**Kick-off memo: ready-to-fly FPV racing quadcopter**

A consumer electronics brand sells video goggles and hand controllers. It wants a first-person-view racing quadcopter to go with them, for people who want racing speed without building and soldering an aircraft. We make it under contract, 150,000 a year.

**Flight**
- Hover for 15 minutes on one charge, at a mean draw of 165 W.
- Supply of 22.2 V nominal, to suit the brand's chargers.
- 10 N of thrust from each of the four rotors, at up to 26,000 rpm.
- 35 m/s in level flight.
- Take-off mass no more than 900 g.

**Camera and link**
- The 4K wide-angle camera must aim from 50° below to 55° above the craft's hover level, at 60°/s, with rotor vibration kept out of the picture.
- The 2.4 and 5.8 GHz link must hold whichever way the craft points.

**Use**
- With the propellers off, the craft must fit the carrying case's pocket: 280 x 180 x 175 mm.
- Owners change battery and propellers by hand, without tools. A propeller must not go onto the wrong motor.
- A USB-C socket and a microSD slot must be reachable with the battery in place.
- A hard landing puts 40 N on one leg.
- Outdoor use, -10 to 40 °C.

**Cost**
The aim is 210 US dollars ex works with battery, without goggles or controller. If a choice adds motors, hand work or machine minutes, show me what the pilot gets for it.

**Means**
Our plant and its suppliers cover sheet-metal work, composites, machining, rubber and plastics, light-metal casting, springs and wire, powder metal, circuit-board assembly, sewing, painting and plating. Motors' wound parts, cells, cameras and fans can be bought.

## Design

**What the air asks for**

At an expected 795 g the craft weighs 7.8 N, so each rotor lifts 1.95 N in hover. Full thrust is 40 N, about five times the weight. Thrust goes with speed squared, so hover needs 26,000 x √(1.95/10) = 11,500 rpm.

At 35 m/s I assume a drag area of 0.0075 m²: 0.6 x 35² x 0.0075 = 5.5 N. Against 7.8 N of weight, the rotors must lean atan(5.5/7.8) = 35° into the wind.

**A body that lies level at speed**

The usual racing frame is flat, with the body parallel to the rotors. At a 35° lean, a body 57 mm wide, 88 mm high and 140 mm long then shows the wind about 87 cm². Lying level, it shows about 50 cm². So I lay the body out level in fast flight and lean the rotors on it: 39.5° at the front, 31.5° at the rear. The front arms sit low and the rear arms high. All coordinates belong to this attitude. On the ground the craft rests nose up, on two front legs and a rubber foot under the battery's tail.

**Propellers and pack**

The propellers are 135 mm across with three blades. Front and rear hubs are 143 mm apart, which leaves about 8 mm between tips.
- 102 mm propellers raise the 145 W or so that goes into lift to about 192 W, and hover drops below 13 minutes.
- 178 mm ones need hubs 186 mm apart. The airframe then grows to about 194 mm long, over the pocket's 180 mm.

Six pouch cells of 2.0 Ah give 22.2 V and 44.4 Wh, and weigh 252 g. Cells of 3.0 Ah would add 126 g and take the craft to 921 g. Cells of 1.5 Ah save 63 g, but hold 33.3 Wh and give under 14 minutes.

**Rotor drive**

Ideal power at 10 N over this disc is 171 W. At 55% propeller efficiency that is 310 W at the shaft, or 310/2,723 = 0.114 N m. The 2207 motor (22.5 mm stator, 7 mm high) at 1,750 rpm/V gives 0.135 N m at 25 A. Its lasting 0.06 N m covers the 0.022 N m of hover. 26,000 rpm takes 14.9 V, which leaves room for losses and a sagging pack. No reducer is needed.

Two 684 bearings stand 8 mm apart between centres. The air gap is only 0.2 mm, so the die-cast A380 base and bell have their seats turned after casting. The flux ring is steel, to carry the field, and is turned from tube. The shaft is hardened 420 stainless, ground for the bearings.

**Propellers that refuse the wrong motor**

A nut needs a tool. Here three hooks on the hub pass through a plate on the bell, twist 40° and are lifted behind 0.5 mm steps by a 7 N spring. One hand has hooks 30° wide that reach to 10.4 mm radius; the other has hooks 20° wide that reach to 11.4 mm. The first is too wide for the other's plate, the second too long.

Each polycarbonate blade pulls outward with an estimated 330 N. The hub's ring sees 190 N over about 20 mm², or 10 MPa, before bending. Taken as a plain ring, it bends under 0.19 x 330 N x 7.1 mm = 445 N mm, which over 11 mm³ adds about 40 MPa. How far the hub's top eases that, and fatigue from repeated starts, must be worked out; then an overspeed test must settle it.

**Arms that let the radio through**

Cut carbon plates are light and stiff, but they shield antennas and take machine minutes on every craft. The cost aim and the link both favour moulded PA6-GF30. One antenna sits in each leg and each rear arm.

The arms are hollow ovals, drawn over a side core, and the channel carries the wires. Holes that lie across the mould's draw are drilled afterwards. At a front arm's root, 40 N x 76 mm = 3.0 N m acts on a section modulus of about 390 mm³: 8 MPa, low for this nylon. At the frame, the arm's upper edge presses on the side wall while a tongue below pulls on a bolt and a screw. The lever to the frame's side is 84 mm, and 18 mm lie between the two forces: 40 x 84/18 = about 190 N. Three ribs of the frame stand in the channel for loads that press the arm down.

**One tilt axis**

Two or three gimbal axes would steady the picture further, but they add motors, mass and cost, and a racing pilot wants to see the craft roll. One direct-drive motor tilts the camera, and fixed stops allow 65° down and 70° up. About 20 g of camera, 1 mm off balance at 5 g, asks 0.001 N m; the motor gives 0.005 N m lasting, and on its 0.5 A I count on no more at the peak. Four hollow silicone dampers hold the gimbal off the frame.

**Air, boards and current**

All four motor drives share one board, so one finned sink serves them. A bought blower draws air up a cooling plate in front of the 6 W processor, then blows it aft over the sink. The processor's thermal pad costs only about 5 K.

Full thrust takes 4 x 310/0.8/22.2 = 70 A. A 2 Ah pack holds that for about 100 s at most. On the battery board this current runs about 40 mm, 10 on the plus side and 30 on the minus side, in a path 12 mm wide. Two copper layers of the usual 35 µm would turn 4 W into heat there. In 100 s that warms the board, which takes up about 3.2 J per kelvin, by about 125 K. So the board has four layers of 105 µm: 0.7 W, or 21 K.

**Covers, battery and ports**

At 150,000 a year, covers are moulded in PC-ABS and the canopy in PC, with mirrored tools for left and right. Where mould halves shut on each other at a cover's steps, the faces lean 4°.

The battery slides in from the tail on two rails and is held by two latches. Its case is flame-retardant PC-ABS. Pulling its plug isolates the craft. USB-C and microSD sit under a flap at the chin, clear of the battery.

**Wires and order of work**

Phase, lamp and antenna leads run inside the arms. The gimbal's two leads hang in a slack loop.
1. Build motors, then arms.
2. Bolt the front arms on from inside the battery bay.
3. Fit main board, ports and vision module.
4. Fit rear arms, speed controller and sink, then flanks and top plate.
5. Fit fan and satellite module, and plug the leads while the main board is open.
6. Close with cooling plate, carrier, canopy and nose; then gimbal, battery and propellers.

Screws hold the covers, so the main board, speed controller and satellite board can be reached again. The battery case is welded shut.

**Check against the brief**

- Hover 15 minutes at 165 W: to be tested. Rated capacity gives 16 minutes, so only 7% is left at 15, and cold will shorten it. At -10 °C a lithium pack loses more than that 7%, so there the target is missed. Larger cells would raise both mass and draw; may the 15 minutes be counted with a pack that is warm at take-off? Whether it then stays warm enough must still be tried in a hover at -10 °C.
- 22.2 V: met, 6 x 3.7 V. Whether the chargers fit the pack's plug and data contact must be asked of the brand.
- 10 N a rotor at 26,000 rpm: torque and voltage suffice; thrust and hub strength to be tested.
- 35 m/s: to be tested.
- 900 g: met, 795 g.
- Case pocket: met, 244 x 161 x 155 mm with propellers off.
- Camera range: met, 65° down and 70° up. Speed of 60°/s and vibration: to be tested.
- Radio link: to be tested.
- Battery and propellers by hand: met, no tools. Wrong propeller refused: met.
- Ports with battery in place: met.
- 40 N on a leg: the arm's section holds; leg and root joint to be tested.
- -10 to 40 °C: hover time missed at the cold end; the rest to be tested, cooling above all.
- Outdoor use: not shown for damp. The fan draws outside air past the boards; they need a coating, which isn't in the model yet, and then a spray test.
- 150,000 a year: moulds and castings suit it. Rotor balancing still needs a station.
- 210 dollars: not costed; parts and minutes must be priced before release. Moulded arms, a single tilt axis and one shared drive board serve it. For the extra work the pilot gets torque from turned seats, sheltered wires from drilled arms and a steadier picture from balancing.

Weak spots that stay open:
- The gimbal clears the nose by an estimated 0.35 mm at full thrust. The gap must be worked out at the worst tolerances, and the nose's opening cut back where it closes.
- The half bridges' solder lands must be compared with their maker's drawing before boards are ordered.
- The arm moulds still have some upright shut-off steps for the toolmaker to relieve.

One I can't accept untested: at full thrust the battery board may still overheat and set the cells beside it alight, since its fuses, shunts and switches add their heat to the copper's. Before release, those losses must be added up, and a test at full thrust, begun with the pack at 40 °C and run until it is empty, must show that the cells stay within their temperature limit.

design.py (build123d, millimetres) builds the pieces and their assembly, and ends with product, the parts list, where each made piece names the folder of its shop programs. Its other words: bodies: what moves as one, the first standing still; joins: how the copies of a body hold; joints: a tree, each at 0 in the pose drawn; stops: copies that meet at the end of a range; cables: drawn only; order: each copy with the way it comes from, and how far; show: about six seconds of the product at work; yearly: how many are made in a year; spec: the ratings, loads, sizes and flows of such a product; drives: what moves each axis; balances: it walks, flies, swims or balances; tolerances: datums, sizes and fits that matter, by piece. Part 1 of 4:

FILE: design.py
"""FPV quadcopter, pitched nose down as in forward flight. Nose toward -y, the craft's left side toward +x."""

import functools
import math

from build123d import *


# ---------------------------------------------------------------- rotor axes
FRONT_SEAT, FRONT_TILT = (106, -47, 46), 39.5  # middle of the motor's seat; its axis leans forward
REAR_SEAT, REAR_TILT = (92.5, 65, 127.5), 31.5
BLADE_ANGLES = {"front left": -16, "front right": -7, "rear right": 58.5, "rear left": 8}

# ---------------------------------------------------------------- screws
PILOT, CLEAR, BOSS, SUNK_HEAD = 1.6, 2.3, 4.2, 3.8  # for 2 mm thread-forming screws
SMALL_PILOT, SMALL_CLEAR, SMALL_WELL = 1.25, 1.9, 3.5  # for 1.6 mm ones

# ---------------------------------------------------------------- mouldings
GAP = 0.15  # between neighbours
WALL_FILLET, THICK_FILLET, RIB_FILLET = 0.6, 1, 0.4  # inside corners of covers, of 2 mm walls, and at the roots of ribs
SHUT_OFF = 4  # degrees that a face leans where the halves of its mould shut on each other

# ---------------------------------------------------------------- motor, from its seat up
MOTOR_D, RING_BORE, RING_Z = 27.5, 25.5, (4, 14)
STATOR_D, STATOR_BORE, STATOR_Z, SLOTS, POLES = 22.5, 11, (5, 12), 12, 14  # 2207 stator
AIR_GAP, STATOR_SEAT_D = 0.2, 10.96
BASE_D, BASE_FLANGE, BASE_SHOULDER_D = 21, 3, 12.6
MOTOR_PCD, MOTOR_SCREW_ANGLES = 16, (30, 150, 270)
BEARING_D, BEARING_W, BEARING_WEB_D = 9, 4, 7.8  # 684 bearings
SHAFT_D, SHAFT_HEAD_D, SHAFT_Z = 4, 5.4, (-1.8, 29)
CLIP_GROOVE_D, CLIP_GROOVE_Z, SHIM = 3.2, (-0.95, -0.3), 0.3  # DIN 6799
SHAFT_FIT, RING_FIT, BEARING_FIT = 0.02, 0.04, 0.01  # interference of shaft and flux ring on the bell, and of a bearing in its seat
BELL_WEB_Z, BELL_BOSS_D, BELL_TOP, BELL_SPIGOT = (14, 15.5), 14.2, 17.3, 1.9
SPIGOT_LEAD, RING_LEAD = 0.2, 0.1  # chamfers; they leave a land of 1.6
PLATE_T, PLATE_SCREW_R, PLATE_SKIRT_R, PLATE_TAB = 1.3, 5.4, 12.5, 44
HOOK_R, HOOK_FOOT_T, HOOK_TWIST = (7.55, 8.85), 1.1, 40
CLOCKWISE_HOOKS, ANTICLOCKWISE_HOOKS = (30, 10.4), (20, 11.4)  # degrees that a hook spans, radius of its foot: neither enters the other's plate
HUB_D, HUB_Z, HUB_WALL = 17.6, (19.5, 28.4), 1.4
HUB_WAIST = 22.4
HUB_RING_BORE, HUB_RING_Z = 10.8, 21.2  # the ring that takes the blades' pull, 330 N each
LOCK_STEP, SPOKE_DIP, HOOK_LEAN = 0.5, 0.3, 3
SPRING_SEAT_D = 6.9  # the lock plate's bore grips the spring's closed end
SPRING_D, SPRING_WIRE, SPRING_FREE, SPRING_FITTED = 7, 0.7, 13, HUB_Z[1] - HUB_WALL - BELL_TOP  # 7 N as fitted
BLADE = [  # radius, leading edge, trailing edge, height, pitch angle, thickness: 5.3 x 2.8 inch
    (7.5, -4, 4.4, 23.8, 25, 3.2), (11, -4.3, 5.4, 23.8, 25, 2.8), (16, -5.7, 7.6, 23.8, 24, 2.4), (22, -6.1, 8.4, 23.9, 23.5, 2.1),
    (29, -6.2, 8.3, 24.1, 21, 2), (37, -6.3, 7.6, 24.4, 17, 1.9), (45, -6.3, 6.5, 24.7, 14, 1.7), (53, -6.2, 5, 24.9, 12, 1.6),
    (59, -5.9, 3.8, 25.1, 11, 1.5), (63, -5.5, 3.3, 25.2, 10, 1.4), (65.5, -3.6, 3.2, 25.1, 10, 1.4), (67.4, 0.2, 3.3, 24.8, 10, 1.3)]

# ---------------------------------------------------------------- pods and legs, from the motor's seat
# Rows: height, middle and radius of the round part, end and radius of the tail.
FRONT_POD = [(-6, -1.2, 15.9, 16.2, 7), (3, 0, 15.45, 22, 5.5), (14, 0, 15.1, 17.6, 5.5)]
REAR_POD = [(-6, 0, 14, 16.2, 7), (-5, 0, 14.8, 17, 6.7), (-3, 0, 15.25, 18.3, 6.4), (3, 0, 15.45, 22, 5.5), (14, 0, 15.1, 17.6, 5.5)]
POD_RIM = [(-20, 5, 0), (3, 5, 12), (11, 8, 8), (14, 13, 2), (26, 13, 0), (26, 20, 0), (-20, 20, 0)]
POD_WAIST, POD_BOTTOM, POD_FLOOR, POD_WELL_D, POD_ROOM_D = 3, -6, 2, 27.9, 25.6
POD_DRAFT = 4.2
POD_BOSS_Y, CAP_SEAT = 10.2, -3.8
LENS_HALF, LAMP_POCKET_Y, LAMP_POCKET_TOP = 3, (15.6, 18.8), 5
LEG = [(-7, -1.6, 15.45, 15.9, 7), (-8.1, -3.3, 13.75, 14.4, 6.5), (-9.5, -4.9, 12.15, 12.8, 6), (-13, -8.2, 8.8, 9.7, 5),
       (-18, -10.3, 6.65, 6.6, 4), (-25, -11.5, 5.37, 3.3, 3.3),
       (-33, -12.3, 4.47, -0.2, 2.8), (-41, -13, 3.65, -3.6, 2.3), (-45, -13.3, 3.1, -5.6, 2), (-47.1, -13.2, 2, -7.8, 1.4)]
LEG_ROOM = [(-3.4, -2.6, 12.9, 12.4, 6), (-6, -3.2, 12.2, 11.8, 5.8), (-9, -5.6, 9.75, 10.2, 4.4), (-13, -8.6, 6.7, 7.6, 3.4), (-18, -10.3, 4.95, 4.7, 2.5),
            (-25, -11.3, 3.85, 1.6, 1.9), (-33, -12.1, 2.95, -1.9, 1.4), (-42, -12.8, 2.1, -5.7, 0.9)]
LEG_STRIP_Z, LEG_STRIP_W, LEG_STRIP_DEPTH = (-34.5, -11), 1.5, 2
FRONT_GUIDE_X, REAR_GUIDE_X, GUIDE_L, GUIDE_H = 41, 37, 36, 1.6  # light guide under each arm's trailing edge
GUIDE_Y, GUIDE_HOLE, GUIDE_HOLES = (-1.5, -1, 0.2), 1.4, (3, 33)  # back of its LED strip, its own back and its face; holes for the leads

# ---------------------------------------------------------------- arms
# Rows: x, y and z of the middle, half chord, half thickness, slope of the chord, fullness.
FRONT_ARM = [(21.8, -14, 56.9, 16.6, 8.7, -0.08, 2.5), (30, -17.2, 55.9, 15.3, 7.5, -0.1, 2.4), (97, -45.7, 47.7, 7.6, 5.2, -0.15, 2.4)]
FRONT_CHANNEL = [(21.8, -14.4, 57.1, 14.2, 6.3, -0.1, 2.4), (97, -45.75, 46.8, 3.7, 2.7, -0.15, 2.4)]
REAR_ARM = [(25.5, 43, 111.6, 16, 7.7, 0, 5), (27.5, 43.4, 112.1, 15.5, 6.9, 0.03, 3.7), (31, 44.6, 113.1, 14.8, 6.1, 0.07, 3),
            (37, 46.9, 114.7, 14, 5.6, 0.1, 2.6),
            (71, 59.8, 122.8, 10.3, 4.8, 0.15, 2.5), (76, 61.9, 124, 10.4, 4.8, 0.18, 2.4), (84, 65.7, 126.1, 12.4, 5.1, 0.25, 2.4)]
REAR_CHANNEL = [(25.5, 42.2, 111.8, 13, 4.3, 0.08, 2.7), (83, 63.9, 125.7, 6.7, 2.9, 0.17, 2.4)]
FRONT_LEAN, REAR_LEAN = (0, 3.6, 18.5), (0, 0, -25)  # turns that lay a pod's channel along x, as in its mould
FRONT_PAD_Y = (-7.2, 5.5)  # a pad where the arm meets its pod
FRONT_TONGUE_Y, FRONT_TONGUE_X, FRONT_TONGUE_T = (-20, 0.5), 3.5, 4.1
HORN_YS, HORN_END, HORN_T = (-17.5, -13.5, -9.5), 29, 1.6  # ribs of the frame that stand in a front arm's channel
ARM_BOLT, ARM_SCREW = (13.5, -11.5), (6.5, -3)  # reached through the battery bay
REAR_TONGUE_X, REAR_TONGUE_Y, REAR_TONGUE_Z = (16.4, 17.8), (28.6, 57.6), (115.7, 117.2)  # inner edges of the lower and the upper one
TOP_SCREWS = [(22.6, 33.2), (22.2, 53.2)]
REAR_POSTS, REAR_POST_D = [(x - 1.2, y) for x, y in TOP_SCREWS], 6.4  # they taper, and fill the lower tongue's holes at their feet
REAR_SPIGOTS, REAR_SPIGOT_D = [(x - 0.5, y) for x, y in TOP_SCREWS], 4.8  # on the posts, in the upper tongue
REAR_SCREW, REAR_SCREW_L = (22.4, 41, 106.8), 8  # countersunk in the lower tongue

# ---------------------------------------------------------------- middle frame
FRAME_X, FRAME_Z, FRAME_FRONT, FRAME_REAR = 21.8, (49, 104), -31, 58.4
FRAME_DIAGONAL = [(6.5, 51.5), (47.5, 101.2)]
BULKHEAD_Y, TUNNEL_X, TUNNEL_Z = (-18.6, -16.5), 19.6, (50.9, 101.6)
RAIL_LOW, RAIL_END, RAIL_RAMP, PACK_PLAY = 70, 21.6, 3.6, 0.1  # the battery hangs on a rail at each side, under a rib of the roof
BOARD_SCREWS = [(14.3, 58.8), (14.3, 98.3)]  # x, z
CANOPY_SCREWS = [(-26, 91), (4.5, 71)]  # y, z
CANOPY_SCREW_L, CANOPY_TIP_ROOM = 7, 0.8  # the pilots run on past the screws' tips, the front ones into the board bay
FLANK_SCREWS = [(32.5, 90.5), (24.8, 82)]
FLANK_SEAT_X, FLANK_WALL = 23.7, 1.3
FLANK = [  # x, and the contour there
    (18.6, [(-20, 107, 6), (21, 122.6, 14), (68.5, 122, 2), (11, 52.5, 1.5), (4, 53.5, 1.5), (0, 68, 8), (-21, 88, 8)]),
    (22, [(-19.6, 105.4, 6), (21.5, 121, 14), (67, 120.8, 2), (10.8, 53, 1.5), (4.2, 53.9, 1.5), (0.2, 68.2, 8), (-20.7, 88.2, 8)]),
    (25, [(-18.4, 100.5, 6), (24, 117.6, 14), (62.4, 118.4, 2), (9.6, 54.6, 1.2), (4.6, 55.6, 1.2), (0.6, 68.6, 8), (-20, 88.6, 7)]),
    (26.3, [(-16.4, 94, 4), (25, 111.5, 12), (54.5, 113, 2), (8.4, 58, 0.8), (5, 59, 0.8), (1.4, 69.2, 8), (-18.4, 89.2, 3)])]
WINDOW_RIM = [(-17, 93.5, 3), (11, 106.5, 7), (25, 92, 7), (9, 72.5, 6)]
WINDOW = [(-11, 93.5, 2), (6, 100.8, 3), (21, 90.5, 3), (10, 77.5, 3)]
ESC_POSTS = [(13.8, 15.5), (13.8, 56)]
GPS_POST, FAN_POST, BELLY_POSTS = (12.5, 4), (17.6, -15.5), [(0, -14), (0, 1.5)]
VISION_POST, VISION_BAR = (15, -27), (-33.4, -22, 44)

# ---------------------------------------------------------------- canopy and nose
# Rows: y and z of the crown, lean of the section, depth of its shoulder, fullness.
SKIN = [(-73.6, 96, 37, 9, 4), (-71.2, 105.5, 32, 20, 3.5), (-66.6, 114.8, 26, 31, 3.2), (-59.5, 123, 19, 39, 3.1), (-49, 129.8, 12, 44, 3),
        (-35, 134.6, 6, 47, 3), (-20, 136.6, 2, 47, 3), (-5, 136.8, 0, 47, 3), (8, 135.8, 0, 47, 3), (17, 134, 0, 47, 3), (23, 130.8, 0, 47, 3),
        (27, 125.2, 0, 47, 3), (29, 120, 0, 47, 3)]
SKIN_HALF_WIDTH = [(-80, 21.1), (-63, 23.6), (-50, 25.2), (-40, 26.4), (-27, 27.9), (-12, 28.6), (40, 28.6)]  # at z = 60
SKIN_FOOT, SKIN_DRAFT, CANOPY_WALL = 44, 0.021, 1.3
CANOPY_TAIL = 27.5  # a flat for the gate
CANOPY_EDGE = [(-99, 170, 0), (-99, 52.5, 0), (-32.3, 52.5, 0.4), (-33.4, 66.4, 9.5), (-6, 65.4, 10), (3.5, 60.5, 1), (17.5, 78.5, 1.5), (-15, 97.5, 4),
               (-14, 110, 5), (19, 123.2, 3), (60, 123.2, 0), (60, 170, 0)]
NOSE_CROWN, NOSE_LEAN, NOSE_R, NOSE_WALL, CHIN_Z = (-72.6, 97), 37, 120, 2.6, 51.5
NOSE_SEAM = [(-99, 107, 0), (-74, 107, 0), (-62.2, 99.5, 2), (-59.6, 91.6, 1.5), (-43.4, 91.4, 13.5), (-43.2, 72, 8),
             (-45.5, 67.4, 1.5), (-38.4, 61, 2), (-33.8, 52, 0), (-33.8, 30, 0), (-99, 30, 0)]
VISOR = [(-14, 100, 0), (14, 100, 0), (13.5, 122.6, 4), (-13.5, 122.6, 4)]
OPENING_X, OPENING_Z, MOTOR_CUT_R = 15.8, (59.8, 95.4), 12.2
SCOOP_X, SCOOP_Y, SCOOP_Z, SCOOP_LIP, LOUVRES, LOUVRE_PITCH = 10.8, -60.5, (112.4, 120), 105.2, 7, 2.9
NOSE_SCREWS = [(19.4, -68.8, 97.3), (21.6, -43.2, 60.4)]
NOSE_POST_Y = (-62.8, -38.8)
PORT_X, PORT_Z = 14.4, 55.9
PORT_MOUTH, USB_X, USB_Z = -35.4, (-10.7, -2.3), (0.35, 2.95)  # USB-C socket 8.4 x 2.6, above the frame's floor
PORT_SCREWS = [(-10.6, -26.6), (-2.4, -26.6)]
USB_TONGUE = (6.69, 0.7, 1)  # USB Type-C: width, thickness, depth of its tip behind the mouth
TETHER_AT, TETHER_D, TETHER_END = (12.6, 54.1), 1.3, -27.6  # the flap's strap runs through an eye of the gimbal carrier

# ---------------------------------------------------------------- top plate and heat sink
TOP_X, TOP_FRONT, TOP_WALL = 25.35, 26.8, 1.3
TOP = [(117.2, 25.15, 59.6, 62.9), (119.3, 25.3, 59.5, 62.8), (121.2, 20, 58.4, 62), (122.6, 16.6, 54, 56)]  # z, half width, y of the rear corner and of the tail
SINK_OPENING_X, SINK_OPENING_Y, SINK_BEVEL = 15.2, 51, 0.8
ESC_X, ESC_Y, ESC_Z, ESC_T = 17, (12, 59.5), 110.5, 1.6
FET_X, FET_YS, FET_T, PAD_T = 10, (22, 27.6, 33.2, 38.8, 44.4, 50), 1, 1
PAD_GAP = 0.75  # the thermal pads are squeezed by a quarter
SINK_Z, SINK_PAD = ESC_Z + ESC_T + FET_T + PAD_GAP, (26, 33, PAD_T, 1)
SINK_BASE, FIN_TOP, FIN_PITCH, FIN_ROOT = 1.6, 122.8, 3.1, 1.55
SOCKET_X, SOCKET_Y, SOCKET_H = 7.8, (54, 62), 6
SOCKET_PIN, SOCKET_PIN_D, DATA_PIN_Y, DATA_PIN_D = (3.5, 56.4), 3.1, 58.2, 0.9
BULK_X, BULK_D, BULK_L, BULK_PITCH = 5.5, 6.3, 12, 2.5  # two capacitors lie ahead of the speed controller
PLUG_X, PLUG_Y, PLUG_Z, PLUG_FLANGE = 10.4, (63.6, 68.8), (108.5, 121), (1, 1.6)  # the flange: how far it stands out, how thick it is

# ---------------------------------------------------------------- gimbal, from its axis
CAMERA_AXIS, CAMERA_RANGE = (0, -57.5, 77.4), (-35, 100)  # between the stops, from 35 degrees above the craft's level; positive looks down
BARREL_D, BARREL_FRONT, CAMERA_HALF, CAMERA_Y, CAMERA_WALL = 20, -17.5, 10.8, (-7, 8.5), 1.3
LENS_WINDOW = (17.3, 0.7, -14.3)  # diameter, thickness and face of the glass in the hood
TRUNNION_D, TRUNNION_END, NECK_D, NECK_END = 14.5, 16.4, 8, -15
TILT_HOUSING_D, TILT_HOUSING_X, IDLER_D, IDLER_X = 21.5, (16.8, 25), 14, (-20, -15.3)
IDLER_BEARING, IDLER_SEAT, TILT_BEARING = (5, 8, 2.5), -16.1, (3, 7, 3)  # MR85 and 683
TILT_FLAT = 1  # on the tilt rotor's shaft, from its axis
IDLER_PIN = (9.1, 3.8, 5.8, 0.5)  # length, bore, collar and its thickness; the camera's plug, 2 x 1.2 across, passes the bore
YOKE_Y, DAMPERS, DAMPER_GAP = (16.3, 18.1), (8, 13.4), 4.1
DAMPER_D, DAMPER_WALL, DAMPER_NECKS, DAMPER_TAIL = 8.4, 0.6, (3.4, 6), 6  # hollow balls, about 45 Hz; necks in pitch arm and carrier
YOKE_BEVEL = (1, 1.3)  # depth and height at the foot of the pitch arm's plate, which sways past the nose's sill
TILT_LUG = (4.8, 6.6)  # half widths of the motor housing's lug: at its root, which sways over the nose's wall, and at its end
TILT_SCREWS = [(14.3, 3.6), (14.3, -3.6)]
CAMERA_SCREWS = [(7.7, 7.7), (-7.7, -7.7)]
STOP_FINGER = 30  # degrees that the stop's finger spans
TILT_STATOR_X, TILT_STATOR_D, TILT_TUBE_D, TILT_NOTCH = (19.8, 22.4), 15.2, 9, 52
CARRIER_Y, CARRIER_SINK = (-35.3, -33.8), 0.4
PLUG_WINDOW = (10.4, 19, 70.4, 83.2)  # x and z of the ways through carrier and cooling plate to the gimbal's two sockets

# ---------------------------------------------------------------- boards, fan, vision
MAIN_X, MAIN_Z, MAIN_Y, MAIN_T = 17.3, (52.3, 101.3), -21, 1.2
COOLER_Y, COOLER_FIN_Y, SOC, SOC_T = (-27.2, -25.7), -31.5, 14, 1.2
FAN_SIZE, FAN_Y, FAN_Z = 30, -28.5, (111.5, 118.5)
FAN_INLET, SHROUD_X, SHROUD_WALL = 23, 19.75, 1.2
DUCT_X, DUCT_Y, DUCT_Z, GPS_Z, GPS_T, PATCH, PATCH_Y = 15.4, (-13.2, 19), (118.5, 119.7), 121.5, 1, 18, -3
POD_X, VISION_APEX, VISION_DIP, FORWARD_POD, DOWN_POD = 28.1, (-33.5, 49.9), 48, (11.6, 7.4), (11, 18.4)
BELLY_X, BELLY_Y, BELLY_Z = 15.8, (-18.6, 6), 32
BELLY_WALL, BELLY_COVE, BELLY_BOSS = 1.3, 2.4, 6.3  # the cove runs round the floor
RANGE_AT, RANGE_TILT = (0, -6, 35.4), 35  # the range sensor looks straight down in hover

# ---------------------------------------------------------------- battery
PACK_X, PACK_Y, PACK_Z, PACK_WALL, PACK_DRAFT = 19.95, (-16.4, 60.5), (52.5, 101.95), 1.2, 0.55
LID_Y = 66
CELL, CELL_Y, CELL_PITCH = (31.4, 68, 7.15), -13.8, 7.25  # width, length, thickness
CELL_RIBS, CELL_RIB_END, RETAINER_T = (79, 95), 10, 1.2  # ribs guide the cells' front ends, the retainer their rear ends
LATCH_Z, LATCH_Y, LATCH_T = (59, 72.5), (6, 42), (1.2, 1.8)  # the tongue from its tip to its root; 7 N on the button free it
LATCH_HOOK_Y, LATCH_HOOK_X = 8.5, 21.2  # 0.85 behind the frame's wall
GROOVE_DEPTH, GROOVE_END, GROOVE_WALL = 2.4, 52, 1  # along each side of the closed case, for the frame's rail and the latch
GROOVE_FILLET, GROOVE_FLARE = 0.5, 0.7  # rail and latch are rounded to suit
LATCH_GATE = (PACK_X - GROOVE_DEPTH + 0.7, (LATCH_Y[1] + GROOVE_END) / 2, sum(LATCH_Z) / 2)  # in a pocket under the latch's root
BUTTON = [(19.5, 59.5, 1.5), (31, 59.5, 2), (40.5, 72, 2), (29.5, 72, 1.5)]
BMS_Y, BMS_T = 58.5, 1.2
CELL_PAD, CELL_PAD_YS, CELL_PAD_RISE = (28, 20, 2, 2), (9, 30), 10.5  # above, below and ahead of the cells, squeezed by a third
BUTTON_X, BUTTON_Z, GAUGE_XS, GAUGE_SKIN = 11.5, 93.2, (-14.2, -11.6, -9, -6.4), 0.5  # the lamps shine through a skin of the lid
LEAD_X, LEAD_Z, LEAD_BOW, GROMMET = 3.5, 85.2, 74.2, (6.2, 2.8)  # the leads leave the lid in a grommet, and bow aft for slack
PACK_MIDDLE = sum(PACK_Z) / 2

# ---------------------------------------------------------------- cables
PHASE_D, LEAD_D, SIGNAL_D, CORE_D, COAX_D, FLAT_D, PACK_LEAD_D = 1.5, 0.9, 0.6, 0.4, 0.8, 0.3, 2.6
BEND, PLUG_PITCH = 3.1, 1  # radius of a bend, in diameters; JST SH plugs
RISER_X, PLUG_LEVEL = 18.8, MAIN_Y - MAIN_T - 1.5  # beside and in front of the main board
FLAT_LEVEL, OVER_COILS = PLUG_LEVEL + 0.5, PLUG_LEVEL - 1.6
IDLER_WAY, SLACK_Y, SLACK_Z = -19.55, -37.3, 66  # the gimbal's two leads hang in a loop before the carrier
ON_DECK, UNDER_ESC, ON_PADS = FRAME_Z[1] + 1.2, ESC_Z - 1.5, ESC_Z + ESC_T + 1


# ================================================================ drawing aids

def point(axis, h, u, v):
    """The point at h along an axis, with u and v on the other two."""
    return Vector({"X": (h, u, v), "Y": (u, h, v), "Z": (u, v, h)}[axis])


def rect(u0, u1, v0, v1, r=0):
    """The corners of a rectangle, with their radius."""
    return [(u0, v0, r), (u1, v0, r), (u1, v1, r), (u0, v1, r)]


def both(spots):
    """The spots and their mirror images on the right side."""
    return [(side * x, *rest) for x, *rest in spots for side in (1, -1)]


def outline(corners, axis, h, inset=0):
    """A polygon (u, v, corner radius) across an axis, drawn in by inset."""
    spots = [Vector(u, v) for u, v, _ in corners]
    hand = math.copysign(1, sum(a.cross(b).Z for a, b in zip(spots, spots[1:] + spots[:1])))
    lift = lambda p: point(axis, h, p.X, p.Y)
    turns = []
    for k, (p, (*_, r)) in enumerate(zip(spots, corners)):
        a, b = (p - spots[k - 1]).normalized(), (spots[(k + 1) % len(spots)] - p).normalized()
        bend = math.atan2(a.cross(b).Z, a.dot(b))
        p += Vector(-a.Y - b.Y, a.X + b.X) * (hand * inset / (1 + a.dot(b)))
        r = r and max(r - inset * math.copysign(1, bend * hand), 0.2)
        run = r * abs(math.tan(bend / 2))
        turns.append([lift(q) for q in (p - a * run, p + (b - a).normalized() * (r / math.cos(bend / 2) - r), p + b * run)])
    edges = []
    for (start, middle, end), following in zip(turns, turns[1:] + turns[:1]):
        if (end - start).length > 1e-6:
            edges.append(Edge.make_three_point_arc(start, middle, end))
        edges.append(Edge.make_line(end, following[0]))
    return Face(Wire(edges))


def lofted(faces, ruled=False):
    return Solid.make_loft([f.outer_wire() for f in faces], ruled)


def prism(corners, axis, h0, h1, draft=0, inset=0):
    """The outline from h0 to h1, narrowing toward h1 by the draft angle."""
    start = outline(corners, axis, h0, inset)
    if not draft:
        return Solid.extrude(start, point(axis, h1 - h0, 0, 0))
    return lofted([start, outline(corners, axis, h1, inset + abs(h1 - h0) * math.tan(math.radians(draft)))], True)


def slab(x0, x1, y0, y1, z0, z1):
    """A block between six faces."""
    return prism(rect(x0, x1, y0, y1), "Z", z0, z1)


def rod(start, end, d, draft=0):
    """A round boss or hole, of diameter d at its end and wider at its start by the draft angle."""
    way = Vector(end) - Vector(start)
    at, grow = Plane(start, z_dir=way), way.length * math.tan(math.radians(draft))
    return Solid.make_cone(d / 2 + grow, d / 2, way.length, at) if draft else Solid.make_cylinder(d / 2, way.length, at)


def peg(axis, u, v, h0, h1, d, draft=0):
    """A rod along an axis."""
    return rod(point(axis, h0, u, v), point(axis, h1, u, v), d, draft)


def sector(r0, r1, a0, a1, z0, z1):
    """Part of a ring about z, between two angles."""
    return Solid.revolve(outline(rect(r0, r1, z0, z1), "Y", 0), a1 - a0, Axis.Z).rotate(Axis.Z, a0)


def turned(profile):
    """The face (radius, z) of a round piece."""
    return outline([(r, z, 0) for r, z in profile], "Y", 0)


def inside_corners(shape):
    """The edges at which two faces meet in a sharp inside corner."""
    sides = {}
    for face in shape.faces():
        for edge in face.edges():
            sides.setdefault(edge, []).append(face.normal_at(edge @ 0.5))
    return ShapeList(edge for edge, (a, *b) in sides.items() if b and a.get_angle(b[0]) > 30 and shape.is_inside(edge @ 0.5 + (a - b[0]) * 0.03))


def polar(r, angle):
    return r * math.cos(math.radians(angle)), r * math.sin(math.radians(angle))


def run_of(height):
    """How far a shut-off leans over that height."""
    return height * math.tan(math.radians(SHUT_OFF))


def between(rows, at):
    """The row that a table gives at a value of its first column, on straight lines."""
    a, b = next(((a, b) for a, b in zip(rows, rows[1:]) if at <= b[0]), rows[-2:])
    return tuple(p + (q - p) * (at - a[0]) / (b[0] - a[0]) for p, q in zip(a, b))


def drop(z, middle, radius, end, tip):
    """A pod's or leg's section: a circle drawn out aft to a round tail."""
    sine = (radius - tip) / (end - tip - middle)
    cosine = math.sqrt(1 - sine * sine)
    big = [Vector(side * radius * cosine, middle + radius * sine, z) for side in (-1, 1)]
    small = [Vector(side * tip * cosine, end - tip + tip * sine, z) for side in (1, -1)]
    return Face(Wire([Edge.make_three_point_arc(big[0], (0, middle - radius, z), big[1]), Edge.make_line(big[1], small[0]),
                      Edge.make_three_point_arc(small[0], (0, end, z), small[1]), Edge.make_line(small[1], big[0])]))


def oval_points(x, y, z, chord, thick, slope, full, count=24):
    power = lambda c: math.copysign(abs(c) ** (2 / full), c)
    turns = [2 * math.pi * (k + 0.5) / count + math.pi / 2 for k in range(count)]
    return [Vector(x, y + chord * power(math.cos(t)), z + thick * power(math.sin(t)) + slope * chord * power(math.cos(t))) for t in turns]


def oval(*row):
    """An arm's section."""
    return Face(Wire([Edge.make_spline(oval_points(*row), periodic=True)]))


def seat(front, side=1):
    """Where a motor stands."""
    (x, y, z), tilt = (FRONT_SEAT, FRONT_TILT) if front else (REAR_SEAT, REAR_TILT)
    return Pos(side * x, y, z) * Rot(tilt, 0, 0)


def facing(at, way):
    """A place whose z points along way."""
    return Plane(at, z_dir=way).location


def flipped(shape, about=Plane.YZ):
    """The other hand of a piece."""
    with BuildPart() as piece:
        add(shape)
        mirror(about=about, mode=Mode.REPLACE)
    return piece.part


@functools.cache
def skin(inset=0):
    """The body's outer form from nose to canopy tail, or the form that lies inset inside it."""
    sections = []
    for k, (y, z, lean, shoulder, full) in enumerate(SKIN):
        down = Vector(0, math.sin(math.radians(lean)), -math.cos(math.radians(lean)))
        before, after = SKIN[max(k - 1, 0)], SKIN[min(k + 1, len(SKIN) - 1)]
        sink = inset / Vector(0, after[0] - before[0], after[1] - before[1]).normalized().cross(down).length
        crown, reach = Vector(0, y, z) + down * sink, (z - SKIN_FOOT) / -down.Z - sink
        ring = [(math.sin(t) ** (2 / full), (shoulder - sink) * (1 - math.cos(t) ** (2 / full))) for t in map(math.radians, (10, 24, 40, 56, 72))]
        ring += [(1, shoulder - sink + (reach - shoulder + sink) * f) for f in (0.05, 0.35, 0.68, 1)]
        half = []
        for share, depth in ring:
            p = crown + down * depth
            half.append(p + Vector(share * (between(SKIN_HALF_WIDTH, p.Y)[1] - SKIN_DRAFT * (p.Z - 60) - inset), 0, 0))
        arch = [*(Vector(-p.X, p.Y, p.Z) for p in half[::-1]), crown, *half]
        steps = [-88, -74, -60, -46, -35, -27, -19, -12, -6, 0, 6, 12, 19, 27, 35, 46, 60, 74, 88]
        sections.append(Wire([Edge.make_spline(arch, parameters=steps), Edge.make_line(arch[-1], arch[0])]))
    return Solid.make_loft(sections)


def nose_form(inset=0):
    """All that lies behind the nose's face, which leans forward and is round in plan."""
    down = Vector(0, math.sin(math.radians(NOSE_LEAN)), -math.cos(math.radians(NOSE_LEAN)))
    middle = Vector(0, *NOSE_CROWN) + Vector(0, -down.Z, down.Y) * NOSE_R
    return rod(middle - down * 80, middle + down * 90, 2 * (NOSE_R - inset))


def visor(grow=0):
    return prism(VISOR, "Y", -80, -50, 1, -grow - 0.3)


# ================================================================ covers

def canopy_seat(y, z):
    """How far out the canopy's face lies at one of its screws."""
    return between(SKIN_HALF_WIDTH, y)[1] - SKIN_DRAFT * (z - 60)


def canopy_holes():
    """Countersunk at 90 degrees."""
    profile = turned([(0, -8), (CLEAR / 2, -8), (CLEAR / 2, CLEAR / 2 - SUNK_HEAD / 2), (SUNK_HEAD / 2 + 1, 1), (SUNK_HEAD / 2 + 1, 12), (0, 12)])
    return [Solid.revolve(profile, 360, Axis.Z).moved(facing((side * canopy_seat(y, z), y, z), (side, 0, 0))) for side in (1, -1) for y, z in CANOPY_SCREWS]


def make_canopy():
    with BuildPart() as canopy:
        add(skin())
        add(prism(CANOPY_EDGE, "X", -40, 40), mode=Mode.INTERSECT)
        add(skin(CANOPY_WALL), mode=Mode.SUBTRACT)
        add(prism(NOSE_SEAM, "X", -40, 40, inset=-GAP), mode=Mode.SUBTRACT)
        add(visor(GAP), mode=Mode.SUBTRACT)
        split(bisect_by=Plane.XZ.offset(-CANOPY_TAIL))
        add(canopy_holes(), mode=Mode.SUBTRACT)
    return canopy.part


def scoop(inset=0):
    """The intake's mouth: its floor rises to the louvres."""
    mouth = rect(-SCOOP_X - 0.5, SCOOP_X + 0.5, SCOOP_LIP - 3, SCOOP_Z[1] + 0.5, 3)
    middle = rect(-SCOOP_X - 0.25, SCOOP_X + 0.25, SCOOP_Z[0] - 2.4, SCOOP_Z[1] + 0.2, 3)
    return lofted([outline(mouth, "Y", -73 - inset / 2, inset), outline(middle, "Y", -66.5 - inset / 2, inset),
                   outline(rect(-SCOOP_X, SCOOP_X, *SCOOP_Z, 3), "Y", SCOOP_Y - inset, inset)])


def nose_room(share=1):
    """What lies behind that share of the nose surround's wall."""
    with BuildPart() as room:
        add(skin(CANOPY_WALL * share))
        add(nose_form(NOSE_WALL * share), mode=Mode.INTERSECT)
        add(scoop(-1.2 * share), mode=Mode.SUBTRACT)
    return room.part


def nose_opening():
    return prism(rect(-OPENING_X, OPENING_X, *OPENING_Z, 4), "Y", -80, -36, 0.7, -0.3)


def make_nose_surround():
    _, axis_y, axis_z = CAMERA_AXIS
    with BuildPart() as nose:
        add(prism(NOSE_SEAM, "X", -40, 40))
        add(visor())
        add(skin(-0.3), mode=Mode.INTERSECT)
        add(nose_form(), mode=Mode.INTERSECT)
        add(nose_room(), mode=Mode.SUBTRACT)
        add(scoop(), mode=Mode.SUBTRACT)
        split(bisect_by=Plane.XY.offset(CHIN_Z))
        for (x, y, z), post in zip(both(NOSE_SCREWS), [y for y in NOSE_POST_Y for _ in "LR"]):
            add([peg("Y", x, z, (post + y) / 2, end, 4.3, 2) for end in (post, y)])
            add(peg("Y", x, z, y - 8, y, 4.4, 1), mode=Mode.SUBTRACT)
            add(peg("Y", x, z, post + 8, post, 4.4, 1), mode=Mode.SUBTRACT)
            add(peg("Y", x, z, post + 1, y - 1, CLEAR - 0.1, 0.8), mode=Mode.SUBTRACT)
        add(nose_opening(), mode=Mode.SUBTRACT)
        add([peg("X", axis_y, axis_z, -40, 40, 2 * MOTOR_CUT_R), slab(-40, 40, -80, axis_y, axis_z, axis_z + TILT_HOUSING_D / 2 + 0.2)], mode=Mode.SUBTRACT)
        add(slab(-PORT_X, PORT_X, -50, -30, 45, PORT_Z), mode=Mode.SUBTRACT)
        for k in range(LOUVRES):
            x = (k - (LOUVRES - 1) / 2) * LOUVRE_PITCH
            add(prism(rect(x - 0.95, x + 0.95, SCOOP_Z[0] + 1, SCOOP_Z[1] - 1, 0.6), "Y", SCOOP_Y - 0.3, SCOOP_Y + 2), mode=Mode.SUBTRACT)
    return nose.part


def funnel(inset=0):
    """The bevelled window of a flank."""
    return lofted([outline(WINDOW, "X", FRAME_X - 0.3, inset), outline(WINDOW_RIM, "X", FLANK[-1][0] + 0.2, inset)], True)


def flank_form():
    """A flank's outer form."""
    return lofted([outline(corners, "X", x) for x, corners in FLANK])


def flank_room(share=1):
    """What lies behind that share of a flank's wall."""
    wall = FLANK_WALL * share
    with BuildPart() as room:
        loft([outline(corners, "X", x - wall * part, wall * (1.1 - part)) for (x, corners), part in zip(FLANK, (0.1, 0.2, 0.5, 1.05))])
        split(bisect_by=Plane.YZ.offset(room.part.bounding_box().max.X - 0.01), keep=Keep.BOTTOM)  # a flat ceiling spans the loft's crest
        extrude(Face(room.faces().filter_by(Plane.YZ).sort_by(Axis.X)[-1].outer_wire()), 0.3, dir=(-1, 0, 0))
        add(funnel(-1.7 * share), mode=Mode.SUBTRACT)
        for y, z in FLANK_SCREWS:
            add(peg("X", y, z, 27, FLANK_SEAT_X + 1 - share, SMALL_WELL + 1.9 * share, 1), mode=Mode.SUBTRACT)
        roots = room.faces().filter_by(Plane.YZ).sort_by(Axis.X)[-1].inner_wires()  # of the window's bevel and the screws' wells
        fillet([edge for root in roots for edge in root.edges()], WALL_FILLET * share)
    return room.part


def flank_notches():
    """Room for the fan's post, the frame's side, and the rear arm's root with the frame's shelf."""
    deck, back = FRAME_Z[1], FLANK[0][0] - 1
    leaning = lambda corners, x: prism(corners, "X", x, back, -SHUT_OFF)
    return [leaning(rect(-60, FAN_POST[1] + 2.4, deck, 150), FAN_POST[0] + 2.4), leaning(rect(-60, 99, 20, deck + 0.2), FRAME_X + 0.1),
            slab(-20, TOP_X - 0.45, REAR_TONGUE_Y[0] - GAP, 99, deck - 1.75, 150),
            prism([(TOP_FRONT, deck - 0.25, 3.6), (99, deck - 0.25, 0), (99, 150, 0), (TOP_FRONT, 150, 0)], "X", -20, 30)]


@functools.cache
def make_left_flank():
    with BuildPart() as flank:
        add(flank_form())
        add(flank_room(), mode=Mode.SUBTRACT)
        add(funnel(), mode=Mode.SUBTRACT)
        for notch in flank_notches():
            add(notch, mode=Mode.SUBTRACT)
        add(peg("X", *CANOPY_SCREWS[1], 20, 30, BOSS + 0.5), mode=Mode.SUBTRACT)
        for y, z in FLANK_SCREWS:
            add(peg("X", y, z, FLANK_SEAT_X + 1, 30, SMALL_WELL), mode=Mode.SUBTRACT)
            add(peg("X", y, z, 20, 30, SMALL_CLEAR), mode=Mode.SUBTRACT)
    return flank.part


def make_right_flank():
    return flipped(make_left_flank())


def top_contour(z, half, corner, tail, inset=0):
    return outline([(-half, 15, 1), (half, 15, 1), (half, corner, 1.5), (half * 0.78, corner, 10), (half * 0.42, tail, 10),
                    (-half * 0.42, tail, 10), (-half * 0.78, corner, 10), (-half, corner, 1.5)], "Z", z, inset)


def top_room(share=1):
    """What lies under that share of the top plate's wall."""
    wall = TOP_WALL * share
    with BuildPart() as room:
        loft([top_contour(FRAME_Z[1] - 1, *TOP[0][1:], wall - 0.45), *(top_contour(z - wall, *row, wall - 0.2) for z, *row in TOP[1:])], ruled=True)
        for x, y in both(TOP_SCREWS):
            add(peg("Z", x, y, 123, TOP[0][0] + 1 - share, SMALL_WELL + 1.9 * share, 1), mode=Mode.SUBTRACT)
    return room.part


def top_notches():
    """Room for the rear arms and for the power socket."""
    (under, half, *_), low, over, socket = TOP[0], FRAME_Z[1] - 1, ESC_Z + ESC_T + SOCKET_H + 0.6, SOCKET_X + 0.7
    wide, narrow = socket + run_of(over - low), half - run_of(under - low)  # the tail wall's edges lean
    return [slab(-60, 60, 0, FRAME_REAR + GAP, 80, under), prism([(-wide, low, 0), (wide, low, 0), (socket, over, 1), (-socket, over, 1)], "Y", 57, 90),
            *(prism([(way * narrow, low, 0), (way * 60, low, 0), (way * 60, under, 0), (way * half, under, 0)], "Y", 57, 90) for way in (1, -1))]


def make_top_plate():
    low = TOP[0]
    with BuildPart() as plate:
        loft([top_contour(FRAME_Z[1], *low[1:], -0.25), *(top_contour(*row) for row in TOP[1:])], ruled=True)
        add(top_room(), mode=Mode.SUBTRACT)
        add(slab(-30, 30, 0, TOP_FRONT + GAP, 100, 130), mode=Mode.SUBTRACT)
        for notch in top_notches():
            add(notch, mode=Mode.SUBTRACT)
        opening = rect(-SINK_OPENING_X, SINK_OPENING_X, 10, SINK_OPENING_Y, 7)
        add([prism(opening, "Z", 110, 130), prism(opening, "Z", TOP[-1][0] - SINK_BEVEL, 124, -45)], mode=Mode.SUBTRACT)
        for x, y in both(TOP_SCREWS):
            add(peg("Z", x, y, low[0] + 1, 125, SMALL_WELL), mode=Mode.SUBTRACT)
            add(peg("Z", x, y, 110, 125, SMALL_CLEAR), mode=Mode.SUBTRACT)
    return plate.part


# ================================================================ arms and legs

def guide_plane(front):
    """The light guide's place on a left arm, in its pod's frame: x runs outward along the trailing edge."""
    rows, start = (FRONT_ARM, FRONT_GUIDE_X) if front else (REAR_ARM, REAR_GUIDE_X)
    edge = [max((Vector((seat(front).inverse() * Pos(p)).position) for p in oval_points(*between(rows, x), 360)), key=lambda p: p.Y)
            for x in (start, start + GUIDE_L)]
    along = (edge[1] - edge[0]).normalized()
    return Plane(edge[0], x_dir=along, z_dir=Vector(0, 0, 1) - along * along.Z)


def in_arm(front, x, aft, up):
    """A point in a left arm's channel, from its middle line."""
    _, y, z, _, _, slope, _ = between(FRONT_CHANNEL if front else REAR_CHANNEL, x)
    return x, y + aft, z + up + slope * aft


def guide_lead(front, k):
    """Where a lead leaves a left arm's LED strip, at its inner (0) or outer (1) end, and where it turns in the channel."""
    start = (seat(front) * guide_plane(front).location * Pos(GUIDE_HOLES[k], GUIDE_Y[0], -GUIDE_H / 2)).position
    x = start.X + (2 * k - 1) * 3
    return start, Vector(in_arm(front, x, between(FRONT_CHANNEL if front else REAR_CHANNEL, x)[3] - 3, -0.5))


def channel(front):
    """The cable way through an arm."""
    rows = FRONT_CHANNEL if front else REAR_CHANNEL
    return lofted([oval(*between(rows, rows[0][0] - (0.2 if front else 10))), oval(*rows[1])], True)


def pod_room(front):
    """The hollow under a motor, which the leg or cap closes."""
    return peg("Z", 0, -2 if front else 0, POD_BOTTOM - 4, -POD_FLOOR, POD_ROOM_D, POD_DRAFT)


def lamp_pocket():
    """The pocket in a pod's tail, the notch that its lens closes, and the way of the lamp's lead."""
    near, far = LAMP_POCKET_Y
    return [prism(rect(-LENS_HALF, LENS_HALF, near, far), "Z", LAMP_POCKET_TOP, POD_BOTTOM - 4, -POD_DRAFT),
            prism(rect(-LENS_HALF + 0.05, LENS_HALF - 0.05, near + 1, 30), "Z", POD_WAIST - 0.5, POD_BOTTOM - 4, -POD_DRAFT),
            prism([(-4.9, 8, 0), (4.9, 8, 0), (2, near + 0.5, 0), (-2, near + 0.5, 0)], "Z", POD_BOTTOM + 3.2, POD_BOTTOM - 4, -POD_DRAFT)]


def guide_rebate(front):
    sections = [outline(rect(-0.2 - more, GUIDE_L + 0.2 + more, GUIDE_Y[0] - more / 2, 0.5 + more / 4), "Z", -depth) for depth, more in ((0, 0), (9, 2.8))]
    return lofted(sections, True).moved(guide_plane(front).location)


def drilled_holes(front):
    """Start, direction, depth, diameter and countersink of the holes that are drilled in a left arm after moulding."""
    home, (floor, deck), top, (x, y, z) = seat(front).inverse(), FRAME_Z, REAR_TONGUE_Z[1], REAR_SCREW
    if front:
        holes = [((*spot, floor), -1, FRONT_TONGUE_T + 1, d, 0) for spot, d in ((ARM_BOLT, 4), (ARM_SCREW, PILOT))]
    else:
        holes = [*(((*spot, deck), 1, 6, REAR_POST_D, 0) for spot in REAR_POSTS), *(((*spot, top), -1, 3.5, REAR_SPIGOT_D, 0) for spot in REAR_SPIGOTS),
                 ((x, y, top), -1, 3.5, SUNK_HEAD + 1.4, 0), ((x, y, z + 0.6), -1, 4.5, CLEAR, SUNK_HEAD + 1.2)]
    holes = [((home * Pos(at)).position, (home * Pos(0, 0, up)).position - home.position, *sizes) for at, up, *sizes in holes]
    for start, end in ([(home * Pos(p)).position for p in guide_lead(front, k)] for k in (0, 1)):
        way = (end - start).normalized()
        holes.append((start - way, way, (end - start).length + 1, GUIDE_HOLE, 0))
    return [*holes, (Vector(0, POD_BOSS_Y, POD_BOTTOM), Vector(0, 0, 1), 7, PILOT if front else SMALL_PILOT, 0)]

def band(edges, leans):
    """What lies inboard of a pod's axis between two faces, which lean 3 degrees aft (1) or forward (-1)."""
    rise, run = 100, 100 * math.tan(math.radians(3))
    return prism([(edges[k] + leans[k] * run * up, rise * up, 0) for k, up in ((0, -1), (1, -1), (1, 1), (0, 1))], "X", -150, 0)


def arm(front, drilled=True):
    """A left arm with its pod, about the motor's seat."""
    home, rows = seat(front).inverse(), FRONT_ARM if front else REAR_ARM
    mouth, (floor, deck) = rows[0][0], FRAME_Z
    with BuildPart() as root:
        loft([oval(*row) for row in rows], ruled=True)
        if front:  # a tongue under the frame's floor
            (lead, trail), low = FRONT_TONGUE_Y, floor - FRONT_TONGUE_T
            add(lofted([outline(rect(FRONT_TONGUE_X, 24, lead, trail), "Z", floor), outline(rect(FRONT_TONGUE_X + 0.5, 23.8, lead + 4.2, trail), "Z", low)],
                       True))
            add(slab(mouth, 24, lead + 1, trail, floor, floor + 4))
        else:  # both tongues go over two posts; the lower one is screwed to the deck, the upper one to the posts' tops
            add(prism([(REAR_TONGUE_X[0], deck, 0), (mouth, deck, 0), (mouth, deck + 3.6, 0), (REAR_TONGUE_X[0], deck + 1.2, 0)], "Y", *REAR_TONGUE_Y))
            add(slab(REAR_TONGUE_X[1], mouth, *REAR_TONGUE_Y, *REAR_TONGUE_Z))
    with BuildPart() as piece:
        loft([drop(*row) for row in (FRONT_POD if front else REAR_POD)], ruled=True)
        add(prism(POD_RIM, "X", -20, 20), mode=Mode.SUBTRACT)
        add(root.part.moved(home))
        if front:
            upright = Rot(*FRONT_LEAN).inverse()
            rise = (upright * Pos(0, 0, POD_WAIST - POD_BOTTOM)).position
            for row, way in zip(FRONT_POD, (rise, -rise)):
                add(Solid.extrude(drop(*row), way * (POD_WAIST - POD_BOTTOM) / rise.Z) & band(FRONT_PAD_Y, (1, 1)).moved(upright))
        add(peg("Z", 0, 0, 20, 0, POD_WELL_D, POD_DRAFT), mode=Mode.SUBTRACT)
        add(peg("Z", 0, FRONT_POD[0][1], POD_BOTTOM - 5, POD_BOTTOM, 2 * FRONT_POD[0][2] + 0.3, 20) if front else slab(-14, 14, -14, 14, -12, POD_BOTTOM),
            mode=Mode.SUBTRACT)
        add(pod_room(front), mode=Mode.SUBTRACT)
        add(channel(front).moved(home), mode=Mode.SUBTRACT)
        for pocket in lamp_pocket():
            add(pocket, mode=Mode.SUBTRACT)
        add(peg("Z", 0, POD_BOSS_Y, -1, POD_BOTTOM if front else CAP_SEAT, BOSS - 0.2, POD_DRAFT))
        add(peg("Z", 0, 0, 0, -POD_FLOOR, 8, POD_DRAFT), mode=Mode.SUBTRACT)
        for angle in MOTOR_SCREW_ANGLES:
            add(peg("Z", *polar(MOTOR_PCD / 2, angle), 0, -POD_FLOOR, CLEAR, POD_DRAFT), mode=Mode.SUBTRACT)
        add(guide_rebate(front), mode=Mode.SUBTRACT)
        for at, way, depth, d, sunk in drilled_holes(front) if drilled else ():
            add(rod(at - way * 0.5, at + way * depth, d), mode=Mode.SUBTRACT)
            if sunk:
                add(rod(at, at + way * (sunk - d + 0.2) / 2, d - 0.2, 45), mode=Mode.SUBTRACT)
    return piece.part


@functools.cache
def make_front_left_arm():
    return arm(True)


def make_front_right_arm():
    return flipped(make_front_left_arm())


@functools.cache
def make_rear_left_arm():
    return arm(False)


def make_rear_right_arm():
    return flipped(make_rear_left_arm())


def leg_room(share=1):
    """What lies inside that share of a leg's wall."""
    with BuildPart() as room:
        loft([drop(z, middle, radius + 1 - share, end + 1 - share, tip + 1 - share) for z, middle, radius, end, tip in LEG_ROOM], ruled=True)
        add(peg("Z", 0, POD_BOSS_Y, -30, POD_BOTTOM - 1.3 * (1 - share), 4.2 + 2.4 * share, 1), mode=Mode.SUBTRACT)
    return room.part


def strip_outline():
    return rect(-LEG_STRIP_W / 2, LEG_STRIP_W / 2, *LEG_STRIP_Z, 0.5)


def make_leg():
    with BuildPart() as leg:
        loft([drop(*FRONT_POD[0]), drop(*LEG[0])])
        loft([drop(*row) for row in LEG])
        add(leg_room(), mode=Mode.SUBTRACT)
        for angle in (-10, 160):  # lips that stand in the pod
            add(sector(11.6, POD_ROOM_D / 2 - 0.02, angle, angle + 30, POD_BOTTOM - 1.3, POD_BOTTOM + 1.8).moved(Pos(0, -2, 0)))
        add(peg("Z", 0, POD_BOSS_Y, -30, POD_BOTTOM - 1.3, 4.2, 1), mode=Mode.SUBTRACT)
        add(peg("Z", 0, POD_BOSS_Y, -10, 0, CLEAR), mode=Mode.SUBTRACT)
        add(prism(strip_outline(), "Y", -20, -14, inset=-0.05), mode=Mode.SUBTRACT)
    return leg.part


# ================================================================ propeller

def camber(r, lead, trail, z, pitch, _, share):
    """A point of a blade's middle line; the blade turns toward -y."""
    chord = trail - lead
    return Vector(r, lead + share * chord, z + (0.5 - share) * chord * math.tan(math.radians(pitch)) + 0.16 * chord * share * (1 - share))


def blade_section(*row):
    """A cambered section with a round nose."""
    half = lambda f: Vector(0, 0, 0.33 + (row[-1] / 2 - 0.33) * 2.6 * math.sqrt(f) * (1 - f))
    shares = (0, 0.06, 0.18, 0.35, 0.55, 0.78, 1)
    top, under = [camber(*row, f) + half(f) for f in shares], [camber(*row, f) - half(f) for f in shares[::-1]]
    return Face(Wire([Edge.make_spline(top), Edge.make_line(top[-1], under[0]), Edge.make_spline(under), Edge.make_line(under[-1], top[0])]))


def hook_wedge(span):
    """What lies between a hook's two sides, which lean."""
    corners = [(*polar(r, side * span / 2), 0) for r, side in ((5, -1), (14, -1), (14, 1), (5, 1))]
    return prism(corners, "Z", HUB_WAIST + 1, BELL_TOP - HOOK_FOOT_T - 1, HOOK_LEAN, -0.22)


def hooked_propeller(span, foot_r):
    """A clockwise propeller with these hooks."""
    r, (low, top) = HUB_D / 2, HUB_Z
    foot = BELL_TOP - HOOK_FOOT_T
    with BuildPart() as propeller:
        revolve(turned([(0, low), (r - 0.06, low), (r, HUB_WAIST), (r - 0.1, top - 1.2), (r - 1.1, top), (0, top)]), Axis.Z)
        blade = lofted([blade_section(*row) for row in BLADE])
        for angle in (0, 120, 240):
            add(blade.rotate(Axis.Z, angle))
        add([peg("Z", 0, 0, low - 1, HUB_RING_Z, HUB_D - 2 * HUB_WALL, 0.7), peg("Z", 0, 0, low, top - HUB_WALL, HUB_RING_BORE, 0.7)], mode=Mode.SUBTRACT)
        add(peg("Z", 0, 0, low, top + 1, SHAFT_HEAD_D + 0.05), mode=Mode.SUBTRACT)
        for angle in (60, 180, 300):  # hooks of the twist lock
            hook = turned([(HOOK_R[0], foot), (foot_r, foot), (foot_r, BELL_TOP), (HOOK_R[1], BELL_TOP),
                           (r - 0.03, HUB_WAIST + 0.5), (HOOK_R[0], HUB_WAIST + 0.5)])
            add((Solid.revolve(hook, 2 * span, Axis.Z).rotate(Axis.Z, -span) & hook_wedge(span)).rotate(Axis.Z, angle))
    return propeller.part


def make_clockwise_propeller():
    return hooked_propeller(*CLOCKWISE_HOOKS)


def make_anticlockwise_propeller():  # neighbouring rotors turn against each other
    return flipped(hooked_propeller(*ANTICLOCKWISE_HOOKS), Plane.XZ)


# ================================================================ motor

def make_motor_base():  # carries the stator and both bearings
    r, bore = BASE_D / 2, (BEARING_D - BEARING_FIT) / 2
    top, tube = STATOR_Z[1], STATOR_SEAT_D / 2
    with BuildPart() as base:
        revolve(turned([(bore + 0.3, 0), (r - 0.2, 0), (r, 0.2), (r, BASE_FLANGE), (BASE_SHOULDER_D / 2 + 0.08, BASE_FLANGE),
                        (BASE_SHOULDER_D / 2, STATOR_Z[0]), (tube, STATOR_Z[0]),
                        (tube, top - 0.3), (tube - 0.3, top), (bore + 0.3, top), (bore, top - 0.3),
                        (bore, top - BEARING_W), (BEARING_WEB_D / 2, top - BEARING_W),
                        (BEARING_WEB_D / 2, BEARING_W), (bore, BEARING_W), (bore, 0.3)]), Axis.Z)
        with Locations((0, 0, BASE_FLANGE)), PolarLocations(MOTOR_PCD / 2, 3, MOTOR_SCREW_ANGLES[0]):
            Hole(1, BASE_FLANGE)
    return base.part


def stator_core(bore, outer, z0, z1, slots, tooth, shoe=0.6):
    """A lamination stack with its teeth outward."""
    with BuildPart() as core:
        with BuildSketch(Plane.XY.offset(z0)):
            Circle(outer / 2)
            Circle(outer / 2 - shoe, mode=Mode.SUBTRACT)
            with PolarLocations(outer / 2, slots, 180 / slots):
                Rectangle(3, 1.2, mode=Mode.SUBTRACT)
            with PolarLocations((bore + outer) / 4, slots):
                Rectangle((outer - bore) / 2 - 0.6, tooth)
            Circle(bore / 2 + 1)
            Circle(bore / 2, mode=Mode.SUBTRACT)
        extrude(amount=z1 - z0)
    return core.part


def make_motor_stator():
    with BuildPart() as stator:
        add(stator_core(STATOR_BORE, STATOR_D, *STATOR_Z, SLOTS, 1.6))
        coil = prism(rect(-1.6, 1.6, STATOR_Z[0] - 1.3, STATOR_Z[1] + 1.3, 1.2), "X", 6.9, 10.3)
        add([coil.rotate(Axis.Z, k * 360 / SLOTS) for k in range(SLOTS)])
    return stator.part


def magnets(bore, outer, z0, z1, poles):
    with BuildPart() as ring:
        with BuildSketch(Plane.XY.offset(z0)):
            Circle(outer / 2)
            Circle(bore / 2, mode=Mode.SUBTRACT)
            with PolarLocations(bore / 2, poles):
                Rectangle(outer - bore - 0.6, 0.9, mode=Mode.SUBTRACT)
        extrude(amount=z1 - z0)
    return ring.part


def make_motor_magnets():  # fourteen loose arcs, drawn as one piece
    return magnets(STATOR_D + 2 * AIR_GAP, RING_BORE - 0.04, *STATOR_Z, POLES)


def make_flux_ring():
    (z0, z1), r0, r1 = RING_Z, RING_BORE / 2, MOTOR_D / 2
    with BuildPart() as ring:
        revolve(turned([(r0, z0), (r1 - 0.2, z0), (r1, z0 + 0.2), (r1, z1), (r0 + RING_LEAD, z1), (r0, z1 - RING_LEAD)]), Axis.Z)
    return ring.part


def make_bell():
    r, spigot, bore, boss = MOTOR_D / 2, (RING_BORE + RING_FIT) / 2, (SHAFT_D - SHAFT_FIT) / 2, BELL_BOSS_D / 2
    (under, over), low, rim = BELL_WEB_Z, STATOR_Z[1], RING_Z[1]
    with BuildPart() as bell:
        revolve(turned([(bore, low), (2.75, low), (3.1, low + 0.5), (3.7, low + 0.5), (3.85, under),
                        (11.35, under), (11.5, rim - BELL_SPIGOT), (spigot - SPIGOT_LEAD, rim - BELL_SPIGOT),
                        (spigot, rim - BELL_SPIGOT + SPIGOT_LEAD), (spigot, rim), (r, rim), (r - 0.06, over), (11.5, over), (11.2, over - SPOKE_DIP),
                        (boss + 0.08, over - SPOKE_DIP), (boss, BELL_TOP), (bore + 0.3, BELL_TOP), (bore, BELL_TOP - 0.3)]), Axis.Z)
        for angle in (0, 120, 240):
            add(sector(boss + 0.5, 11, angle - 38, angle + 38, under - 0.1, over + 0.1), mode=Mode.SUBTRACT)
            add(sector(PLATE_SKIRT_R - 0.1, r + 1, angle + 60 - PLATE_TAB / 2 - 1, angle + 60 + PLATE_TAB / 2 + 1, rim + 0.8, over + 1), mode=Mode.SUBTRACT)
        with Locations((0, 0, BELL_TOP)), PolarLocations(PLATE_SCREW_R, 2):
            Hole(0.8, 4)
    return bell.part


def make_motor_shaft():
    r, head, (z0, z1), (g0, g1) = SHAFT_D / 2, SHAFT_HEAD_D / 2, SHAFT_Z, CLIP_GROOVE_Z
    with BuildPart() as shaft:
        revolve(turned([(0, z0), (r - 0.3, z0), (r, z0 + 0.3), (r, g0), (CLIP_GROOVE_D / 2, g0), (CLIP_GROOVE_D / 2, g1), (r, g1), (r, BELL_TOP),
                        (head, BELL_TOP), (head, z1 - 0.3), (head - 0.3, z1), (0, z1)]), Axis.Z)
    return shaft.part


def lock_plate(span, foot_r):
    """A clockwise lock plate for these hooks."""
    r, top, bore = MOTOR_D / 2, BELL_TOP + PLATE_T, SPRING_SEAT_D / 2
    with BuildPart() as plate:
        revolve(turned([(bore, BELL_TOP), (PLATE_SKIRT_R, BELL_TOP), (PLATE_SKIRT_R, BELL_WEB_Z[1]), (r, BELL_WEB_Z[1]), (r - 0.05, top - 0.8),
                        (r - 0.8, top), (bore + 0.25, top), (bore, top - 0.25)]), Axis.Z)
        for angle in (60, 180, 300):
            add(sector(PLATE_SKIRT_R, r, angle - PLATE_TAB / 2, angle + PLATE_TAB / 2, RING_Z[1] + 0.9, BELL_WEB_Z[1]))
            start, entry = angle - span / 2 - 2, angle - HOOK_TWIST  # the motor drives each hook against the slot's end
            add(sector(HOOK_R[0] - 0.2, HOOK_R[1] + 0.2, entry, angle + span / 2 + 0.5, BELL_TOP - 1, top + 1), mode=Mode.SUBTRACT)
            add(sector(HOOK_R[0] - 0.2, foot_r + 0.3, entry - span / 2 - 2, entry + span / 2 + 2, BELL_TOP - 1, top + 1), mode=Mode.SUBTRACT)
            add(sector(HOOK_R[1] + 0.2, foot_r + 0.3, entry + span / 2 + 2, start, BELL_TOP - LOCK_STEP, BELL_TOP))  # the spring holds the hook behind this step
        with Locations((0, 0, top)), PolarLocations(PLATE_SCREW_R, 2):
            Hole(SMALL_CLEAR / 2, PLATE_T)
    return plate.part


def make_clockwise_lock_plate():
    return lock_plate(*CLOCKWISE_HOOKS)


def make_anticlockwise_lock_plate():
    return flipped(lock_plate(*ANTICLOCKWISE_HOOKS), Plane.XZ)


def tube(outer, bore, length):
    with BuildPart() as piece:
        Cylinder(outer / 2, length, align=(Align.CENTER, Align.CENTER, Align.MIN))
        Hole(bore / 2)
    return piece.part


def make_propeller_spring():
    """The room that the coil takes; it lifts the hooks behind their steps."""
    return tube(SPRING_D, SPRING_D - 2 * SPRING_WIRE, SPRING_FITTED)


def make_shaft_clip():  # DIN 6799 size 3.2
    with BuildPart() as clip:
        with BuildSketch():
            Circle(3.5)
            Circle(CLIP_GROOVE_D / 2, mode=Mode.SUBTRACT)
            with Locations((2.5, 0)):
                Rectangle(5, 2.7, mode=Mode.SUBTRACT)
        extrude(amount=0.6)
    return clip.part
